Line crews often work beside a live, open drop-out fuse cutout. They need an insulating cover to hang over it for the working day, so that a brief, accidental touch does no harm. One worker places and removes it from a distance with clampsticks, from either side of the pole. It must not swing on the stick, and it must stay on in wind or when a conductor brushes it.

The cutout hangs nearly upright. A steel bracket at the middle of its insulator runs back to the pole. The leads leave at top and bottom, and rain may pass through.

We expect to sell 2,000 a year. The maker is a small plastics moulding and machining shop. It cannot bend or heat-set a part once it has left its tool, and it assembles by hand.

| Target or limit | Value |
|---|---|
| Insulation | ASTM F712 Class 3, 26.4 kV phase to phase; proof test 24 kV AC for 1 min |
| Bare metal inside | none |
| Mass, complete | 2.5 kg at most |
| Size ready to carry, all fittings included | 750 × 480 × 320 mm at most |
| Insulator sheds | 90 to 120 mm across |
| Cutout | live ends within 560 mm of length; front no more than 250 mm from the insulator's back |
| Free depth from the insulator's back to the pole | 150 mm |
| Clampstick (ASTM F1825) | hook needs an eye of 19 mm or more; head up to 38 mm across |
| Stick load on a handling point | 100 N, any direction |
| Pull on the installed cover, away from the pole | 200 N |
| Pull to unlock | 10 to 40 N, straight |
| Temperature | −25 to +50 °C, outdoors |
| Works cost, tools spread over 10,000 covers | €70 |

The designer's answer:

**What the cutout and the stick ask for**

The cover carries no current. Its loads are its own weight, the stick, a 200 N tug and the force that opens it over an insulator. Every action has to be a push or a pull from a stick.

**1. One springy hood, open toward the pole**

Two hinged halves would need a hinge, a spring and a seam along the spine, in front of the fuse. A loose blanket would not hold itself off the live ends. I choose one stiff skin with a closed spine, two walls, open ends and a long mouth.

- The walls lean together toward the mouth. Sunk middle panels stand 52 mm apart inside, so any insulator from 90 to 120 mm is gripped.
- For 120 mm each wall springs out about 8.5°. The skin itself is the spring.
- The lips flare to an opening of about 115 mm and lead the round insulator in.
- The end chambers widen toward the spine, to 146 mm inside, to clear the live ends.
- The hood is 650 mm long, which leaves 45 mm beyond each live end when it is centred.

**2. A wall set by voltage from below and mass from above**

I take HDPE at 11.8 kV/mm and allow the moulded skin to run 20% thin.

- 2.5 mm: 2.0 × 11.8 = 23.6 kV, below the 24 kV test.
- 3 mm: 2.4 × 11.8 = 28 kV. Chosen.
- 4 mm: the shell is about 1.8 kg of the 2.05 kg total, so a third more brings the cover to about 2.65 kg, over the limit.

Beads, lips and ribs stiffen the skin without thickening it.

**3. A shape that will not come off a forming tool**

Vacuum forming is the cheap route for a hood, but walls that lean inward lock on the tool. Forming them open and setting them afterwards is work this shop cannot do. Injection moulding needs a large steel tool with a collapsing core. At a guess of €150,000, that is €15 a cover out of €70. Blow moulding stretches the skin thin at the shoulders, where the voltage needs it.

Rotational moulding gives an even skin from a cast aluminium mould. The hood is moulded shut, then its ends and mouth are routed off. The mould parts along the spine. A loose cap forms the spine's pockets and is drawn off first, because the pockets would trap the halves.

**4. Friction will not hold it, so a pin does**

I estimate 19 to 34 N on each wall from the smallest to the largest insulator. At a friction of 0.28 the two walls carry 2 × 19 × 0.28 = 11 N up to 19 N. The cover weighs 2.05 × 9.81 = 20 N, so friction alone cannot be trusted with it.

A pin through both walls passes behind the insulator and above the bracket. The cover hangs on the bracket and cannot pull forward. The pin's axis is 100 mm from the mouth, so the mouth reaches about 112 mm behind the insulator.

**5. The lock sits at the near wall**

The gap between the walls grows from 52 mm empty to about 140 mm on the largest insulator. A catch at the far wall alone would leave the pin very loose on small ones. Two sprung barbs therefore snap behind the near wall, with about 8 mm of end play in an empty hood.

- The barbs measure 31.5 mm across and the hole 29 mm, a catch of 1.25 mm a side.
- Each finger is 12 mm wide and 2.9 mm thick at its middle. It needs about 9 N to bend far enough. At 29 mm from the root, on a section modulus of about 10 mm³, that is 26 MPa.
- Release over the 30° backs, at friction 0.15 to 0.4: 2 × 9 × tan(30° + 8.5° to 21.8°) = 14 to 23 N.
- Insertion over the 15° leads takes 8 to 14 N in the same way.

Two solid cones, 28 mm across, find the far hole and act as a second catch beyond it, by gravity: one on sheds up to 105 mm, the other up to 120 mm.

The pin is acetal, which insulates, slides and springs. A moulding this thick would sink and form voids, so it is turned from rod, which also saves a tool.

For a 200 N tug at the finger roots, 47 mm along a 141 mm span, the moment is 200 × 47 × 94 / 141 = 6.3 Nm. The pin can spin, so the core between the fingers may bend its weak way, on a modulus of about 650 mm³. That is about 10 MPa.

**6. Two handling points that stop the swing**

A plain eye would let the hood turn on the hook. Each adapter is a 25 mm ring with three scallops of 20 mm radius. The hook draws the stick's head into one of them. One adapter on each wall serves either side of the pole, and both come from one mould, 4,000 a year. They stand slanted at 40° to the long axis to meet a stick from below.

A ribbed ring cannot be moulded into a hollow skin, so the adapters are injection moulded in HDPE and bolted on. The worst pull is 100 N across the ring at the outer side of its bore:

- Neck: 100 × 26 mm over about 510 mm³ = 5 MPa.
- Screws: 100 × 52.5 / 39 = 135 N on two, so 67 N each. Over 8.78 mm² that is 8 MPa in M4 nylon.

Nylon screws and nuts keep metal out of the hood.

**Making**

- Shell: HDPE, rotationally moulded, routed with its two pin holes, then eight screw holes drilled.
- Adapter: HDPE, injection moulded and parted in the ring's plane. One slide cores the foot and its holes, another the counterbores.
- Locking pin: acetal, faced and tapped, turned against a tailstock, then milled from both sides to free the fingers.
- Bought: eight M4 × 10 nylon screws and nuts, an M8 eye bolt with a 20 mm eye, and a 35 mm washer.

**Assembly**

1. Deburr and wash the shell.
2. Lay an adapter on each panel and insert its screws. Spring the walls apart and run the nuts on from inside.
3. Put the washer on the eye bolt and screw it tight into the pin. The tapped plastic closes on the thread.
4. Push the pin through both walls until the barbs snap.
5. Try the stroke and the catch, then the fit on a sample cutout.

**Check against the brief**

| Target | Verdict |
|---|---|
| Class 3, 24 kV | To be tested. The wall bears 28 kV at its thinnest. At the pin and screw holes, all within 85 mm of mid-length, the air gap has to insulate, so the test electrode must cover the adapter feet |
| No bare metal inside | Met. The eye's shank runs past the wall, but inside a blind hole with 2.7 mm of acetal round it |
| 2.5 kg | Met, 2.05 kg |
| 750 × 480 × 320 mm | Met, 650 × 428 × 281 mm with the pin home |
| Sheds 90 to 120 mm | To be tested. Estimated peak 14 MPa at the ends of the spine's ridges |
| Cutout size | Depth met with the hood upright: the spine stays 29 to 49 mm off the live ends of the deepest cutout. The pin rests on top of the bracket, so the hood hangs about 10 mm high and leaves 35 mm, less half the bracket's height, beyond the lower live end. Length is thus met only with a bracket under 70 mm high; the buyer must give that height, and a taller one needs a longer hood |
| 150 mm to the pole | Met on the deepest cutout with the hood upright: 112 mm with the pin against the insulator, about 132 mm with the hood pushed fully on. On a shallower cutout the lips can touch the pole if the hood is pushed further than the pin needs. The weight lies in front of the pin and can tip the lower end toward the pole: work out the tilt, and add a stop if it takes up the depth |
| Stick hook and head | Met, eyes of 25 and 20 mm, scallops of 20 mm radius |
| 100 N stick load | To be tested. Adapter and screws are low; the wall is estimated at 15 MPa, 0.6 of yield when cool. HDPE loses about a third of its yield by +50 °C, which makes that about 0.9; if the wall fails a warm test, a larger foot must spread the load |
| 200 N pull | Pin about 10 MPa; whole cover to be tested |
| Unlocking 10 to 40 N | To be tested. Barbs 14 to 23 N; dragging the cones past the cutout with the cover hanging on the pin may take 35 N |
| −25 to +50 °C, outdoors | To be tested, with sunlight |
| €70 | Not costed; tools, material, bought parts and labour must be added up before release. Served by the aluminium mould, the turned pin, one adapter tool and standard hardware |

Still open:

- Until it is pinned, the cover must stay on its stick while a second stick brings the pin. That one worker can manage both isn't shown; if not, the hood needs a catch that holds it unpinned.
- The pin comes right out, needs about 270 mm of sideways travel and has no tether, so it can be dropped. A cord long enough for that travel would let the steel eye dangle level with the lower live end, beside the open mouth. The instructions must instead require the clampstick to stay locked on the eye while the pin is out, with nobody standing below. An insulating eye and washer would permit a tether; the buyer must say if instructions alone will do.
- A pinned cover must not be levered. The adapter's neck is estimated to yield at about 13 Nm across the ring. The wall under the foot may yield sooner. If crews can't avoid levering, the neck must be thickened and the foot enlarged.
- The creases at the spine's kinks need inspection for cracks before each use. Their fatigue life must be worked out, and their radius enlarged if it is short.

design.py (build123d, millimetres) builds the pieces and their assembly, and ends with product, the parts list, where each made piece names the folder of its shop programs. Its other words: bodies: what moves as one, the first standing still; joints: a tree, each at 0 in the pose drawn; after: joints that move first; holds_by: the pair that keeps a setting, or hand, or load; stops: copies that meet at the end of a range; order: each copy with the way it comes from, and how far; show: about six seconds of the product at work; comes_out: pulls right out; limbs: a latch, tab or flap that bends as part of its piece; yearly: how many are made in a year; spec: the ratings, loads, sizes and flows of such a product; turn: leaves its place by turning; tools: tool points with their payload.

FILE: design.py
"""Rigid insulating cover for an open fuse cutout, 25 kV, with locking pin."""
from math import asin, degrees, radians, sin, sqrt, tan

from build123d import *


# Shell: x along the spine, the mouth on z = 0; the y sizes are half widths
LENGTH, CORNER_R = 650, 50
WALL = 3  # where it runs 20% thin it bears 28 kV at 11.8 kV a mm, for a proof test of 24
SPINE_Y, SPINE_Z, SHOULDER_R = 82, 414, 46
THROAT_Y, THROAT_Z, THROAT_R = 37, 56, 40  # where the leaning walls turn outward
SKIRT_ANGLE, SKIRT_TOP, WALL_FOOT = 10, 130, 35
SCRAP = 15  # trimmed off beyond the lips
LIP_W, LIP_H, BEAD_W, BEAD_H = 18, 14, 20, 6
BAND_X, BAND_RAMP, BAND_H = 123, 5, 4  # the beads beside the panels
SADDLE_Z, KINK_X, SADDLE_X, KINK_R = 395, 28, 112, 10  # a flat middle, from which straight ridges rise to the bands
PANEL_Y, PANEL_X, PANEL_FLARE, PANEL_EDGE, PANEL_R = 29, 90, 12, 115, 10
SWELL_SLANT, SWELL_ANGLE, SWELL_R = 35, 12, 60
POCKET_FROM, POCKET_L, POCKET_APEX, POCKET_Y = 24, 79, 125, 24
POCKET_FALL, POCKET_SLOPE, POCKET_END_SLOPE, POCKET_R, BRINK_R = 7, 48, 80, 0.5, 2
RIB_Y, RIB_RADII, RIB_FROM, RIB_TO = 25.5, (6, 11), 141, 383.5
BLEND, BAND_BLEND, SADDLE_BLEND, PANEL_BLEND, ROOT_BLEND = 5, 6, 10, 6, 3
SPREAD, SPREAD_Y = 8.5, 23  # degrees that each wall springs open over sheds of 120, and its root
PIN_Z = 100
PIN_HOLE = 29  # passes the cones and catches the barbs

# Hot stick adapter: ring and scallops take the hook and head of an ASTM F1825 clampstick
ADAPTER_X, ADAPTER_Z, ADAPTER_SLANT = 48, 258, 40
FOOT_L, FOOT_W, FOOT_H, FOOT_R = 70, 46, 7, 8
PLINTH_L, PLINTH_H = 42, 10
SCREW_GRID, COUNTERBORE = (56, 32), 7.5
SCREW_HOLE, SCREW_SEAT, BOSS_W = 4.5, 2.6, 10
RING_Z, RING_BORE, RING_D = 40, 25, 31
ARM_W, ARM_REACH = 33, 29
SCALLOP_R, SCALLOP_DEPTH = 20, 7
ARM_T, WEB = 14, 4
RIM, DRAFT = 2.5, 1
GUSSETS = ((5, 21), (14, 12))  # place along the foot, reach across it

# Nylon screws ISO 4762 and nuts ISO 4032 clamp each foot to its wall, so that no metal passes through
SCREW_D, SCREW_L, HEAD_D, HEAD_H, SOCKET_AF, SOCKET_DEPTH = 4, 10, 7, 4, 3, 2
NUT_AF, NUT_H = 7, 3.2

# Locking pin: z from the washer to the tip
CONE_D, SHANK_D, NECK_D, TIP_D, EDGE_BREAK, PIN_BLEND = 28, 24, 20, 11, 1, 3
BACK_ANGLE, LEAD_ANGLE, LAND = 30, 15, 3
NECKS, PIN_L = (145, 170), 215  # a cone lies beyond the far wall on sheds up to 105 and 120 across
COLLAR_L, BAY_Z, GROOVE_Z = 6, 8, 9.5  # a vee leads the near wall over the slit, both ways
BARB_D, BARB_BLEND, BARB_FLATS = PIN_HOLE + 2.5, 0.5, 24.4  # two barbs snap behind the near wall, however far it is spread
FINGER_W, FINGER_ROOT, CORE_W, SLIT, BAY_R = 12, 47, 13.4, 2.4, 5  # their springs, which let go at a pull of about 20 N
SLIT_X, SLIT_Z, SLIT_END = (CORE_W + SLIT) / 2, BAY_Z + SLIT / 2, FINGER_ROOT - SLIT / 2
FINGER_FLEX = 3.1  # degrees that take a barb inside the hole
PIN_TRAVEL = PIN_L + 55  # clear of the sprung near wall
EYE_BORE, EYE_WIRE, EYE_RISE, EYE_BASE_D, EYE_BASE_H = 20, 6.3, 17, 16, 5  # JIS B 1168
EYE_THREAD, EYE_PITCH, EYE_SHANK, EYE_TURN = 8, 1.25, 15, 35
TAP_DEPTH, TAP_DRILL, DRILL_DEPTH, DRILL_POINT, SINK_D = 16, 6.8, 20, 2, 10  # tapped acetal closes on the eye's thread and keeps it tight
WASHER_D, WASHER_BORE, WASHER_T = 35, 8.4, 1.5

UP, DOWN = (Align.CENTER, Align.CENTER, Align.MIN), (Align.CENTER, Align.CENTER, Align.MAX)
ADAPTER_PLACES = [Pos(ADAPTER_X, side * PANEL_Y, ADAPTER_Z) * Rot(0, ADAPTER_SLANT, 0) * Rot(-90 * side, 0, 0) for side in (-1, 1)]
SCREW_PLACES = [[place * hole for hole in GridLocations(*SCREW_GRID, 2, 2)] for place in ADAPTER_PLACES]


def wall_y(z):
    return THROAT_Y + (SPINE_Y - THROAT_Y) * (z - THROAT_Z) / (SPINE_Z - THROAT_Z)


def skirt_y(z):
    return THROAT_Y + (THROAT_Z - z) * tan(radians(SKIRT_ANGLE))


def mirrored(*half):
    """A symmetric outline from its right half."""
    return [*half, *[(-u, v) for u, v in reversed(half) if u]]


def creases(part):
    """The edges still to be blended: sharp, and not in the scrap."""
    sides = {}
    for face in part.faces():
        for edge in face.edges():
            sides.setdefault(edge, []).append(face.normal_at(edge @ 0.5))
    sharp = {edge: edge @ 0.5 for edge, normals in sides.items() if normals[0].get_angle(normals[-1]) > 1}
    return [edge for edge, at in sharp.items() if abs(at.X) < LENGTH / 2 and at.Z > 0 and abs(at.Z - WALL_FOOT) > 0.01]


def section(x, rise):
    """The leaning walls and the spine."""
    with BuildSketch(Plane.YZ.offset(x)) as outline:
        Polygon(*mirrored((wall_y(0), 0), (SPINE_Y, SPINE_Z)), align=None)
        fillet(outline.vertices().group_by(Axis.Y)[-1], SHOULDER_R)
        if rise:
            offset(amount=rise, kind=Kind.INTERSECTION)
        split(bisect_by=Plane.ZX.offset(WALL_FOOT))
    return outline.sketch


def panel(inset):
    """A sunk middle panel; from the kink its floor leans out toward each upper corner and gives the spine a waist."""
    clear = 2 * SPINE_Y
    with BuildPart() as recess:
        for z in range(22, SPINE_Z + LIP_H, 50):
            root, edge = Vector(PANEL_X + PANEL_FLARE * z / SPINE_Z, PANEL_Y), Vector(PANEL_EDGE, wall_y(z) + BAND_H)
            shift = (edge - root).normalized().rotate(Axis.Z, -90) * inset
            low, high = [root + shift + (edge - root) * k for k in (-0.6, 1.8)]
            with BuildSketch(Plane.XY.offset(z)):
                Polygon((0, low.Y), low, high, (high.X, clear), (0, clear), align=None)
        loft()
        with BuildSketch(Plane(Pos(KINK_X, PANEL_Y - inset, SADDLE_Z - PANEL_BLEND) * Rot(0, -SWELL_SLANT, 0))) as swell:
            Polygon((-SPINE_Z, 0), (0, 0), (SPINE_Z, SPINE_Z * tan(radians(SWELL_ANGLE))), (SPINE_Z, clear), (-SPINE_Z, clear), align=None)
            fillet(swell.vertices().sort_by_distance((0, 0))[0], SWELL_R)
        extrude(amount=LENGTH, both=True, mode=Mode.INTERSECT)
        fillet(recess.edges().sort_by_distance((PANEL_X, PANEL_Y, SPINE_Z / 2))[0], PANEL_R + inset)
        mirror(about=Plane.YZ)
    return recess.part


def pockets(inset):
    """A three-cornered pocket at each end of the saddle; its floor narrows and falls away from the flat middle."""
    floor, height = Plane(Pos(POCKET_FROM, 0, SADDLE_Z) * Rot(0, POCKET_FALL, 0)).offset(-inset), 40
    with BuildPart() as hollow:
        with BuildSketch(floor):
            Polygon((-POCKET_APEX, -2 * POCKET_Y), (POCKET_APEX, 0), (-POCKET_APEX, 2 * POCKET_Y), align=None)
            if inset:
                offset(amount=inset * tan(radians(POCKET_SLOPE / 2)), kind=Kind.INTERSECTION)
        extrude(amount=height, taper=POCKET_SLOPE - 90)
        with BuildSketch(floor):
            Rectangle(2 * (POCKET_L + inset * tan(radians(POCKET_END_SLOPE / 2))), 4 * SPINE_Y)
        extrude(amount=height, taper=POCKET_END_SLOPE - 90, mode=Mode.INTERSECT)
        fillet(hollow.edges() - hollow.faces().sort_by(floor.location.z_axis)[-1].edges(), POCKET_R + max(inset, 0))
        split(bisect_by=Plane.YZ)
        mirror(about=Plane.YZ)
    return hollow.part


def free_edge():
    """A quarter of the way round, from the middle of the mouth to the spine."""
    sill = -LIP_H * sin(radians(SKIRT_ANGLE))
    side = [(skirt_y(sill), sill), (THROAT_Y, THROAT_Z), (SPINE_Y, SPINE_Z)]
    with BuildLine() as path:
        FilletPolyline((0, *side[0]), *[(LENGTH / 2, y, z) for y, z in side], (LENGTH / 2, 0, SPINE_Z), radius=(CORNER_R, THROAT_R, SHOULDER_R))
    return path.wire()


def border(inset):
    """Bead and flared lip, swept round all free edges."""
    with BuildPart() as rim:
        with BuildSketch(Plane.XZ.shift_origin((LENGTH / 2, 0, SPINE_Z))) as profile:
            root = [(-LIP_W - BEAD_W - BEAD_H, -8), (SCRAP - WALL, -8)]
            lip = [(BLEND, LIP_H), (-WALL, LIP_H), (-LIP_W, 0)]
            bead = [(-LIP_W - BEAD_H, BEAD_H), (-LIP_W - BEAD_W + BLEND, BEAD_H)]
            Polygon(*root, *lip, *bead, align=None)
            fillet(profile.vertices().filter_by_position(Axis.Y, 0, LIP_H), BLEND)
            if inset:
                offset(amount=-inset)
        sweep(path=free_edge())
        mirror(about=Plane.YZ)
        mirror(about=Plane.XZ)
    return rim.part


def rib(inset):
    """The panel's rib grows from a slim foot above the pin to a full, round head at the saddle."""
    foot, head = [radius - inset for radius in RIB_RADII]
    with BuildPart() as bar:
        with Locations((0, RIB_Y, RIB_FROM - foot)):
            Cone(foot, head, foot + RIB_TO - RIB_FROM + head, rotation=(0, 0, -90), align=UP)
        for end, radius in ((0, foot), (-1, head)):
            fillet(bar.edges().sort_by(Axis.Z)[end], radius - 1)
    return bar.part


def hood(inset=0):
    """The untrimmed shell as a solid, up to its outer face or an inset from it."""
    with BuildPart() as form:
        rows = mirrored((-LENGTH / 2 - SCRAP, 0), (-BAND_X - BAND_RAMP + inset / 3, 0), (-BAND_X + inset / 3, BAND_H))
        loft([section(x, rise - inset) for x, rise in rows], ruled=True)
        fillet(creases(form.part), BAND_BLEND)
        with BuildSketch(Plane.XZ) as saddle:
            with Locations((0, -inset)):
                Polygon(*mirrored((KINK_X, SADDLE_Z), (2 * SADDLE_X - KINK_X, 2 * (SPINE_Z + BAND_H) - SADDLE_Z)), align=None)
            fillet(saddle.vertices().group_by(Axis.Y)[0], KINK_R)
        extrude(amount=2 * SPINE_Y, both=True, mode=Mode.SUBTRACT)
        fillet(creases(form.part), SADDLE_BLEND - inset)
        with PolarLocations(0, 2):
            add(panel(inset), mode=Mode.SUBTRACT)
        fillet(creases(form.part), PANEL_BLEND - inset)
        with BuildSketch(Plane.YZ):
            Polygon(*mirrored((skirt_y(-SCRAP) - inset, -SCRAP), (skirt_y(SKIRT_TOP) - inset, SKIRT_TOP)), align=None)
        extrude(amount=LENGTH / 2 + SCRAP, both=True)
        fillet(creases(form.part), BLEND)
        with PolarLocations(0, 2):
            add(rib(inset))
        fillet(creases(form.part), ROOT_BLEND + inset)
        add(border(inset))
        fillet(creases(form.part), ROOT_BLEND + inset)
        add(pockets(inset), mode=Mode.SUBTRACT)
        if not inset:
            fillet(creases(form.part), BRINK_R)
    return form.part


def make_shell():
    with BuildPart() as shell:
        add(hood())
        with BuildSketch(Plane.XZ):
            RectangleRounded(LENGTH, 2 * SPINE_Z, CORNER_R, align=(Align.CENTER, Align.MIN))
        extrude(amount=2 * SPINE_Y, both=True, mode=Mode.INTERSECT)
        add(hood(WALL), mode=Mode.SUBTRACT)
        with BuildSketch(Plane.XZ):
            with Locations((0, PIN_Z)):
                Circle(PIN_HOLE / 2)
        extrude(amount=SPINE_Y, both=True, mode=Mode.SUBTRACT)
        with Locations(*SCREW_PLACES[0], *SCREW_PLACES[1]):
            Hole(SCREW_HOLE / 2, 2 * WALL)
    return shell.part


def arms(inset):
    """Three scalloped arms, mitred toward the ring."""
    half, root = ARM_W / 2 - inset, sqrt(2) * (inset - RIM / 2)
    with BuildSketch() as star:
        with PolarLocations(0, 3, start_angle=-90, angular_range=270):
            Polygon(*mirrored((0, root), (half, half + root), (half, ARM_REACH)), align=None)
        with PolarLocations(ARM_REACH - SCALLOP_DEPTH + SCALLOP_R, 3, angular_range=270):
            Circle(SCALLOP_R + inset, mode=Mode.SUBTRACT)
    return star.sketch


def half_star():
    """One side of the ring and its arms, with raised rims round thin webs."""
    with BuildPart() as star:
        extrude(arms(0), ARM_T / 2, taper=DRAFT)
        with BuildSketch() as ring:
            with Locations(Rot(0, 0, -90)):
                Circle(RING_D / 2)
        extrude(amount=ARM_T / 2, taper=DRAFT)
        with BuildSketch(Plane.XY.offset(ARM_T / 2)) as webs:
            add(arms(RIM))
            add(ring.sketch, mode=Mode.SUBTRACT)
            Rectangle(RING_D - 1, RING_Z, align=(Align.CENTER, Align.MAX), mode=Mode.SUBTRACT)  # the outer gussets run on into the ring
            fillet(webs.vertices(), 0.5)
        extrude(amount=(WEB - ARM_T) / 2, taper=DRAFT, mode=Mode.SUBTRACT)
        Cone(RING_BORE / 2, RING_BORE / 2 + 0.5, ARM_T / 2, align=UP, mode=Mode.SUBTRACT)
    return star.part


def foot_cores():
    with BuildPart() as cores:  # four hollows under the foot, which leave a rim, a cross of ribs and a pad under each screw
        for length, width, height in ((PLINTH_L - RIM, FOOT_W - 2 * WALL, PLINTH_H), (FOOT_L - 2 * WALL, SCREW_GRID[1] - BOSS_W, FOOT_H)):
            with BuildSketch():
                RectangleRounded(length, width, WEB / 2)
                with PolarLocations(0, 2, angular_range=180):
                    Rectangle(FOOT_L, WALL, mode=Mode.SUBTRACT)
            extrude(amount=height - WEB, taper=DRAFT)
        fillet(cores.edges() - cores.edges().group_by(Axis.Z)[0], 0.8)
    return cores.part


def core_pins(d, z):
    """Four holes that widen from the screws' seats to the foot's face at z."""
    with BuildPart() as pins:
        with BuildSketch(Plane.XY.offset(z)):
            with GridLocations(*SCREW_GRID, 2, 2):
                Circle(d / 2)
        extrude(amount=SCREW_SEAT - z, taper=DRAFT)
    return pins.part


def adapter_body():
    """The foot stands on z = 0, and the mould parts in the ring's middle plane."""
    neck_top = RING_Z - RING_BORE / 2 - 1
    with BuildPart() as adapter:
        with BuildSketch(Plane.XZ):
            Polygon(*mirrored((FOOT_L / 2, -1), (FOOT_L / 2, FOOT_H), (PLINTH_L / 2 + 1, FOOT_H), (PLINTH_L / 2, PLINTH_H)), align=None)
        extrude(amount=FOOT_W / 2, taper=DRAFT)
        ends = adapter.faces().sort_by(Axis.Y)[0].edges().sort_by(Axis.X)
        fillet([ends[0], ends[-1]], FOOT_R)
        split(bisect_by=Plane.XY)
        for x, reach in GUSSETS:
            with BuildPart():
                with BuildSketch(Plane.XZ):
                    with Locations((-x, FOOT_H), (x, FOOT_H)):
                        Rectangle(WEB, neck_top - FOOT_H, align=(Align.CENTER, Align.MIN))
                extrude(amount=FOOT_W / 2, taper=DRAFT)
                with BuildSketch(Plane.YZ):
                    Polygon(*mirrored((reach, 0), (reach, PLINTH_H + 1), (ARM_T / 2, neck_top + 0.5)), align=None)
                extrude(amount=FOOT_L, both=True, mode=Mode.INTERSECT)
        with BuildSketch(Plane.XZ):
            with Locations((0, FOOT_H)):
                Rectangle(2 * GUSSETS[-1][0], neck_top - FOOT_H, align=(Align.CENTER, Align.MIN))
        extrude(amount=WEB / 2)
        with Locations(Plane.XZ.shift_origin((0, 0, RING_Z))):
            add(half_star())
        mirror(about=Plane.XZ)
        roots = adapter.edges().filter_by_position(Axis.Z, PLINTH_H - 0.5, PLINTH_H).filter_by_position(Axis.X, -ARM_W / 2, ARM_W / 2)
        fillet(roots.sort_by(Axis.Y)[1:-1], 1)
    return adapter.part


def make_adapter():
    with BuildPart() as adapter:
        add(adapter_body())
        add([foot_cores(), core_pins(SCREW_HOLE, 0), core_pins(COUNTERBORE, FOOT_H)], mode=Mode.SUBTRACT)
    return adapter.part


def crest(root_d, z, crest_d):
    """The back and the land of a barb or cone."""
    top = z + (crest_d - root_d) / 2 / tan(radians(BACK_ANGLE))
    return [(root_d / 2, z), (crest_d / 2, top), (crest_d / 2, top + LAND)]


def pin_outline():
    """Radius over length: the collar that lies in the near hole, the barbs, the shank and two cones."""
    collar, tip = CONE_D / 2, TIP_D / 2
    barb = [(collar, COLLAR_L), *crest(SHANK_D, GROOVE_Z, BARB_D)]
    lead = (SHANK_D / 2, barb[-1][1] + (BARB_D - SHANK_D) / 2 / tan(radians(LEAD_ANGLE)))
    nose = [lead, *crest(SHANK_D, NECKS[0], CONE_D), *crest(NECK_D, NECKS[1], CONE_D), (tip, PIN_L - EDGE_BREAK)]
    with BuildLine() as outline:
        Line((collar - EDGE_BREAK, 0), (collar, EDGE_BREAK))
        FilletPolyline((collar, EDGE_BREAK), *barb, *nose, (tip - EDGE_BREAK, PIN_L), radius=[BARB_BLEND] * len(barb) + [PIN_BLEND] * len(nose))
    return outline.wire()


def finger_cuts():
    """Flats and bays leave two barbs of the turned ridge; a slit frees each on its finger."""
    with BuildPart() as cuts:
        with Locations((0, BARB_FLATS / 2, BAY_Z)):
            Box(BARB_D, BARB_D, FINGER_ROOT - BAY_Z, align=Align.MIN)
        with BuildSketch(Plane.XZ.offset(-FINGER_W / 2)):
            with Locations((CORE_W / 2, BAY_Z)):
                RectangleRounded(BARB_D, FINGER_ROOT + BAY_R - BAY_Z, BAY_R, align=Align.MIN)
        extrude(amount=-BARB_D)
        with BuildSketch(Plane.XZ):
            with BuildLine(mode=Mode.PRIVATE) as slit:
                FilletPolyline((BARB_D, SLIT_Z), (SLIT_X, SLIT_Z), (SLIT_X, SLIT_END), radius=BAY_R - SLIT / 2)
            SlotArc(slit.wire(), SLIT)
        extrude(amount=-BARB_D)
        mirror(about=Plane.XZ)
        mirror(about=Plane.YZ)
    return cuts.part


def make_locking_pin():
    outline = pin_outline()
    with BuildPart() as pin:
        with BuildSketch(Plane.XZ):
            with BuildLine():
                add(outline)
                Polyline(outline @ 0, (0, 0), (0, PIN_L), outline @ 1)
            make_face()
        revolve(axis=Axis.Z)
        add(finger_cuts(), mode=Mode.SUBTRACT)
        with Locations(Rot(180, 0, 0)):
            CounterSinkHole(EYE_THREAD / 2, SINK_D / 2, TAP_DEPTH, 90)
            Hole(TAP_DRILL / 2, DRILL_DEPTH)
        with Locations((0, 0, DRILL_DEPTH)):
            Cone(TAP_DRILL / 2, 0, DRILL_POINT, align=UP, mode=Mode.SUBTRACT)
    return pin.part


def make_eye_bolt():
    with BuildPart() as eye:
        Cylinder(EYE_THREAD / 2, EYE_SHANK, align=DOWN)
        Cylinder(EYE_BASE_D / 2, EYE_BASE_H, align=UP)
        with Locations(Plane.XZ.shift_origin((0, 0, EYE_RISE))):
            Torus((EYE_BORE + EYE_WIRE) / 2, EYE_WIRE / 2)
    return eye.part


def make_washer():
    with BuildPart() as washer:
        Cylinder(WASHER_D / 2, WASHER_T, align=UP)
        Hole(WASHER_BORE / 2)
    return washer.part


def make_screw():
    with BuildPart() as screw:
        Cylinder(SCREW_D / 2, SCREW_L, align=DOWN)
        Cylinder(HEAD_D / 2, HEAD_H, align=UP)
        with BuildSketch(Plane.XY.offset(HEAD_H)):
            RegularPolygon(SOCKET_AF / 2, 6, major_radius=False)
        extrude(amount=-SOCKET_DEPTH, mode=Mode.SUBTRACT)
    return screw.part


def make_nut():
    with BuildPart() as nut:
        with BuildSketch():
            RegularPolygon(NUT_AF / 2, 6, major_radius=False)
        extrude(amount=NUT_H)
        Hole(SCREW_D / 2)
    return nut.part


def four(piece, adapter):
    """The screws or nuts of one adapter."""
    return [f"{piece}-{4 * adapter - k}" for k in range(4)]


# The pin's shank droops onto the lower edge of the far hole
PIN_SEAT = (0, -skirt_y(PIN_Z - WASHER_D / 2), PIN_Z)
DROOP = degrees(asin((PIN_HOLE - SHANK_D) / 2 / (skirt_y(PIN_Z - PIN_HOLE / 2) - PIN_SEAT[1])))
PIN_PLACE = Pos(PIN_SEAT) * Rot(-90 - DROOP, 0, 0)
FINGERS = {"left finger": -1, "right finger": 1}
BARBS_IN, BARBS_OUT = dict.fromkeys(FINGERS, FINGER_FLEX), dict.fromkeys(FINGERS, 0)

if __name__ == "__main__":
    adapter, screw, nut = make_adapter(), make_screw(), make_nut()
    assembly = Compound(children=[
        Location() * make_shell(),  # Shell-1
        *[place * adapter for place in ADAPTER_PLACES],  # Adapter
        *[place * Pos(0, 0, SCREW_SEAT) * screw for foot in SCREW_PLACES for place in foot],  # Screw
        *[place * Location((0, 0, -WALL), (180, 0, 0)) * nut for foot in SCREW_PLACES for place in foot],  # Nut
        PIN_PLACE * make_locking_pin(),  # Locking pin-1
        PIN_PLACE * Pos(0, 0, -WASHER_T) * make_washer(),  # Washer-1
        PIN_PLACE * Location((0, 0, -WASHER_T), (180, 0, -EYE_TURN)) * make_eye_bolt(),  # Eye bolt-1
    ])

product = {
    "name": "Fuse cutout insulating cover",
    "yearly": 2000,
    "pieces": {
        "Shell": {"folder": "shell", "material": "HDPE", "finish": "#e2481c plastic"},
        "Adapter": {"folder": "adapter", "material": "HDPE", "finish": "#d8501e plastic"},
        "Locking pin": {"folder": "locking_pin", "material": "acetal (POM)", "finish": "white plastic"},
        "Screw": {"bought": f"ISO4762 M{SCREW_D}x{SCREW_L}", "material": "PA6", "finish": "black plastic"},
        "Nut": {"bought": f"ISO4032 M{SCREW_D}", "material": "PA6", "finish": "black plastic"},
        "Washer": {"bought": "fender washer 8.4 x 35 x 1.5", "material": "mild steel S235", "finish": "zinc steel"},
        "Eye bolt": {"bought": "eye bolt JIS B 1168 M8", "material": "mild steel S235", "finish": "zinc steel",
                     "threads": [{"male": True, "d": EYE_THREAD, "pitch": EYE_PITCH, "from": [0, 0, 0], "to": [0, 0, -EYE_SHANK]}]},
    },
    "bodies": {"cover": ["Shell-1"], "pin": ["Locking pin-1", "Washer-1", "Eye bolt-1"]},
    # The pin also spins in its holes; a push or pull on the eye alone cams the barbs in
    "joints": [{"name": "pin", "type": "turn-slide", "on": "cover", "moves": "pin", "at": PIN_SEAT, "axis": [0, -1, 0], "about": [1, 0, 0],
                "range": {"turn": [0, DROOP], "slide": [0, PIN_TRAVEL]}, "after": {"pin.turn": DROOP, **BARBS_IN},
                "comes_out": True, "holds_by": ["right finger", "near wall"]}],
    "stops": [{"joint": "pin.turn", "at": 0, "between": ["Locking pin-1", "far wall"]}, {"joint": "pin.slide", "at": 0, "between": ["Washer-1", "near wall"]}],
    "limbs": [
        *[{"name": name, "of": "Shell-1", "box": [[-LENGTH, min(side * SPREAD_Y, side * SPINE_Z), -1], [LENGTH, max(side * SPREAD_Y, side * SPINE_Z), 2 * SPINE_Z]],
           "at": [0, side * SPREAD_Y, SADDLE_Z], "axis": [side, 0, 0], "range": [0, SPREAD], "after": {"pin.slide": PIN_TRAVEL},
           "with": [f"Adapter-{n}", *four("Screw", n), *four("Nut", n)]}
          for name, side, n in (("near wall", -1, 1), ("far wall", 1, 2))],  # walls and spine bend all over, not about one line
        *[{"name": name, "of": "Locking pin-1",
           "box": [[min(side * SLIT_X, side * BARB_D), -FINGER_W, SLIT_Z + 1], [max(side * SLIT_X, side * BARB_D), FINGER_W, SLIT_END]],
           "at": (PIN_PLACE * Pos(side * (SLIT_X + SHANK_D / 2) / 2, 0, SLIT_END)).position, "axis": side * PIN_PLACE.y_axis.direction, "range": [0, FINGER_FLEX]}
          for name, side in FINGERS.items()]],
    "order": [
        {"put": ["Shell-1"]},
        *[step for n, side in ((1, -1), (2, 1)) for step in (
            {"put": [f"Adapter-{n}"], "from": [0, side, 0], "travel": 80},
            {"put": four("Screw", n), "from": [0, side, 0], "travel": 80},
            {"put": four("Nut", n), "path": [[0, -side * SCREW_L, 0], [LENGTH / 2, 0, 0]]})],
        {"group": "pin", "steps": [
            {"put": ["Locking pin-1"]},
            {"put": ["Washer-1"], "from": -PIN_PLACE.z_axis.direction, "travel": 20},
            {"put": ["Eye bolt-1"], "from": -PIN_PLACE.z_axis.direction, "travel": 30}]},
        {"put": ["@pin"], "turn": {"at": PIN_SEAT, "axis": [1, 0, 0], "angle": DROOP}, "from": [0, -1, 0], "travel": PIN_TRAVEL},
    ],
    "show": [{"move": {"pin.turn": DROOP, **BARBS_IN}, "seconds": 0.5}, {"move": {"pin.slide": PIN_TRAVEL}, "seconds": 1.5},
             {"move": {"near wall": SPREAD, "far wall": SPREAD}, "seconds": 1}, {"move": {"near wall": 0, "far wall": 0}, "seconds": 1},
             {"move": {"pin.slide": 0}, "seconds": 1.5}, {"move": {"pin.turn": 0, **BARBS_OUT}, "seconds": 0.5}],
    "spec": {"volts": 26400, "hz": 60, "amps": 0, "grams": 2050,  # designed to ASTM F712 Class 3, phase to phase
             "mates": [["Adapter-1", "clampstick hook"], ["Adapter-2", "clampstick hook"], ["Eye bolt-1", "clampstick hook"]],
             "swap": {"pull": [0, 0, 1], "grip": "Adapter-1", "release": "pin", "live": True, "tools": True},
             "loads": [{"on": "Adapter-1", "newtons": 100, "way": [0, 0, -1]}, {"on": "Eye bolt-1", "newtons": 27, "way": [0, 1, 0]},
                       {"on": "Locking pin-1", "newtons": 200, "way": [0, 0, -1], "at": [0, 0, PIN_Z]}]},
}
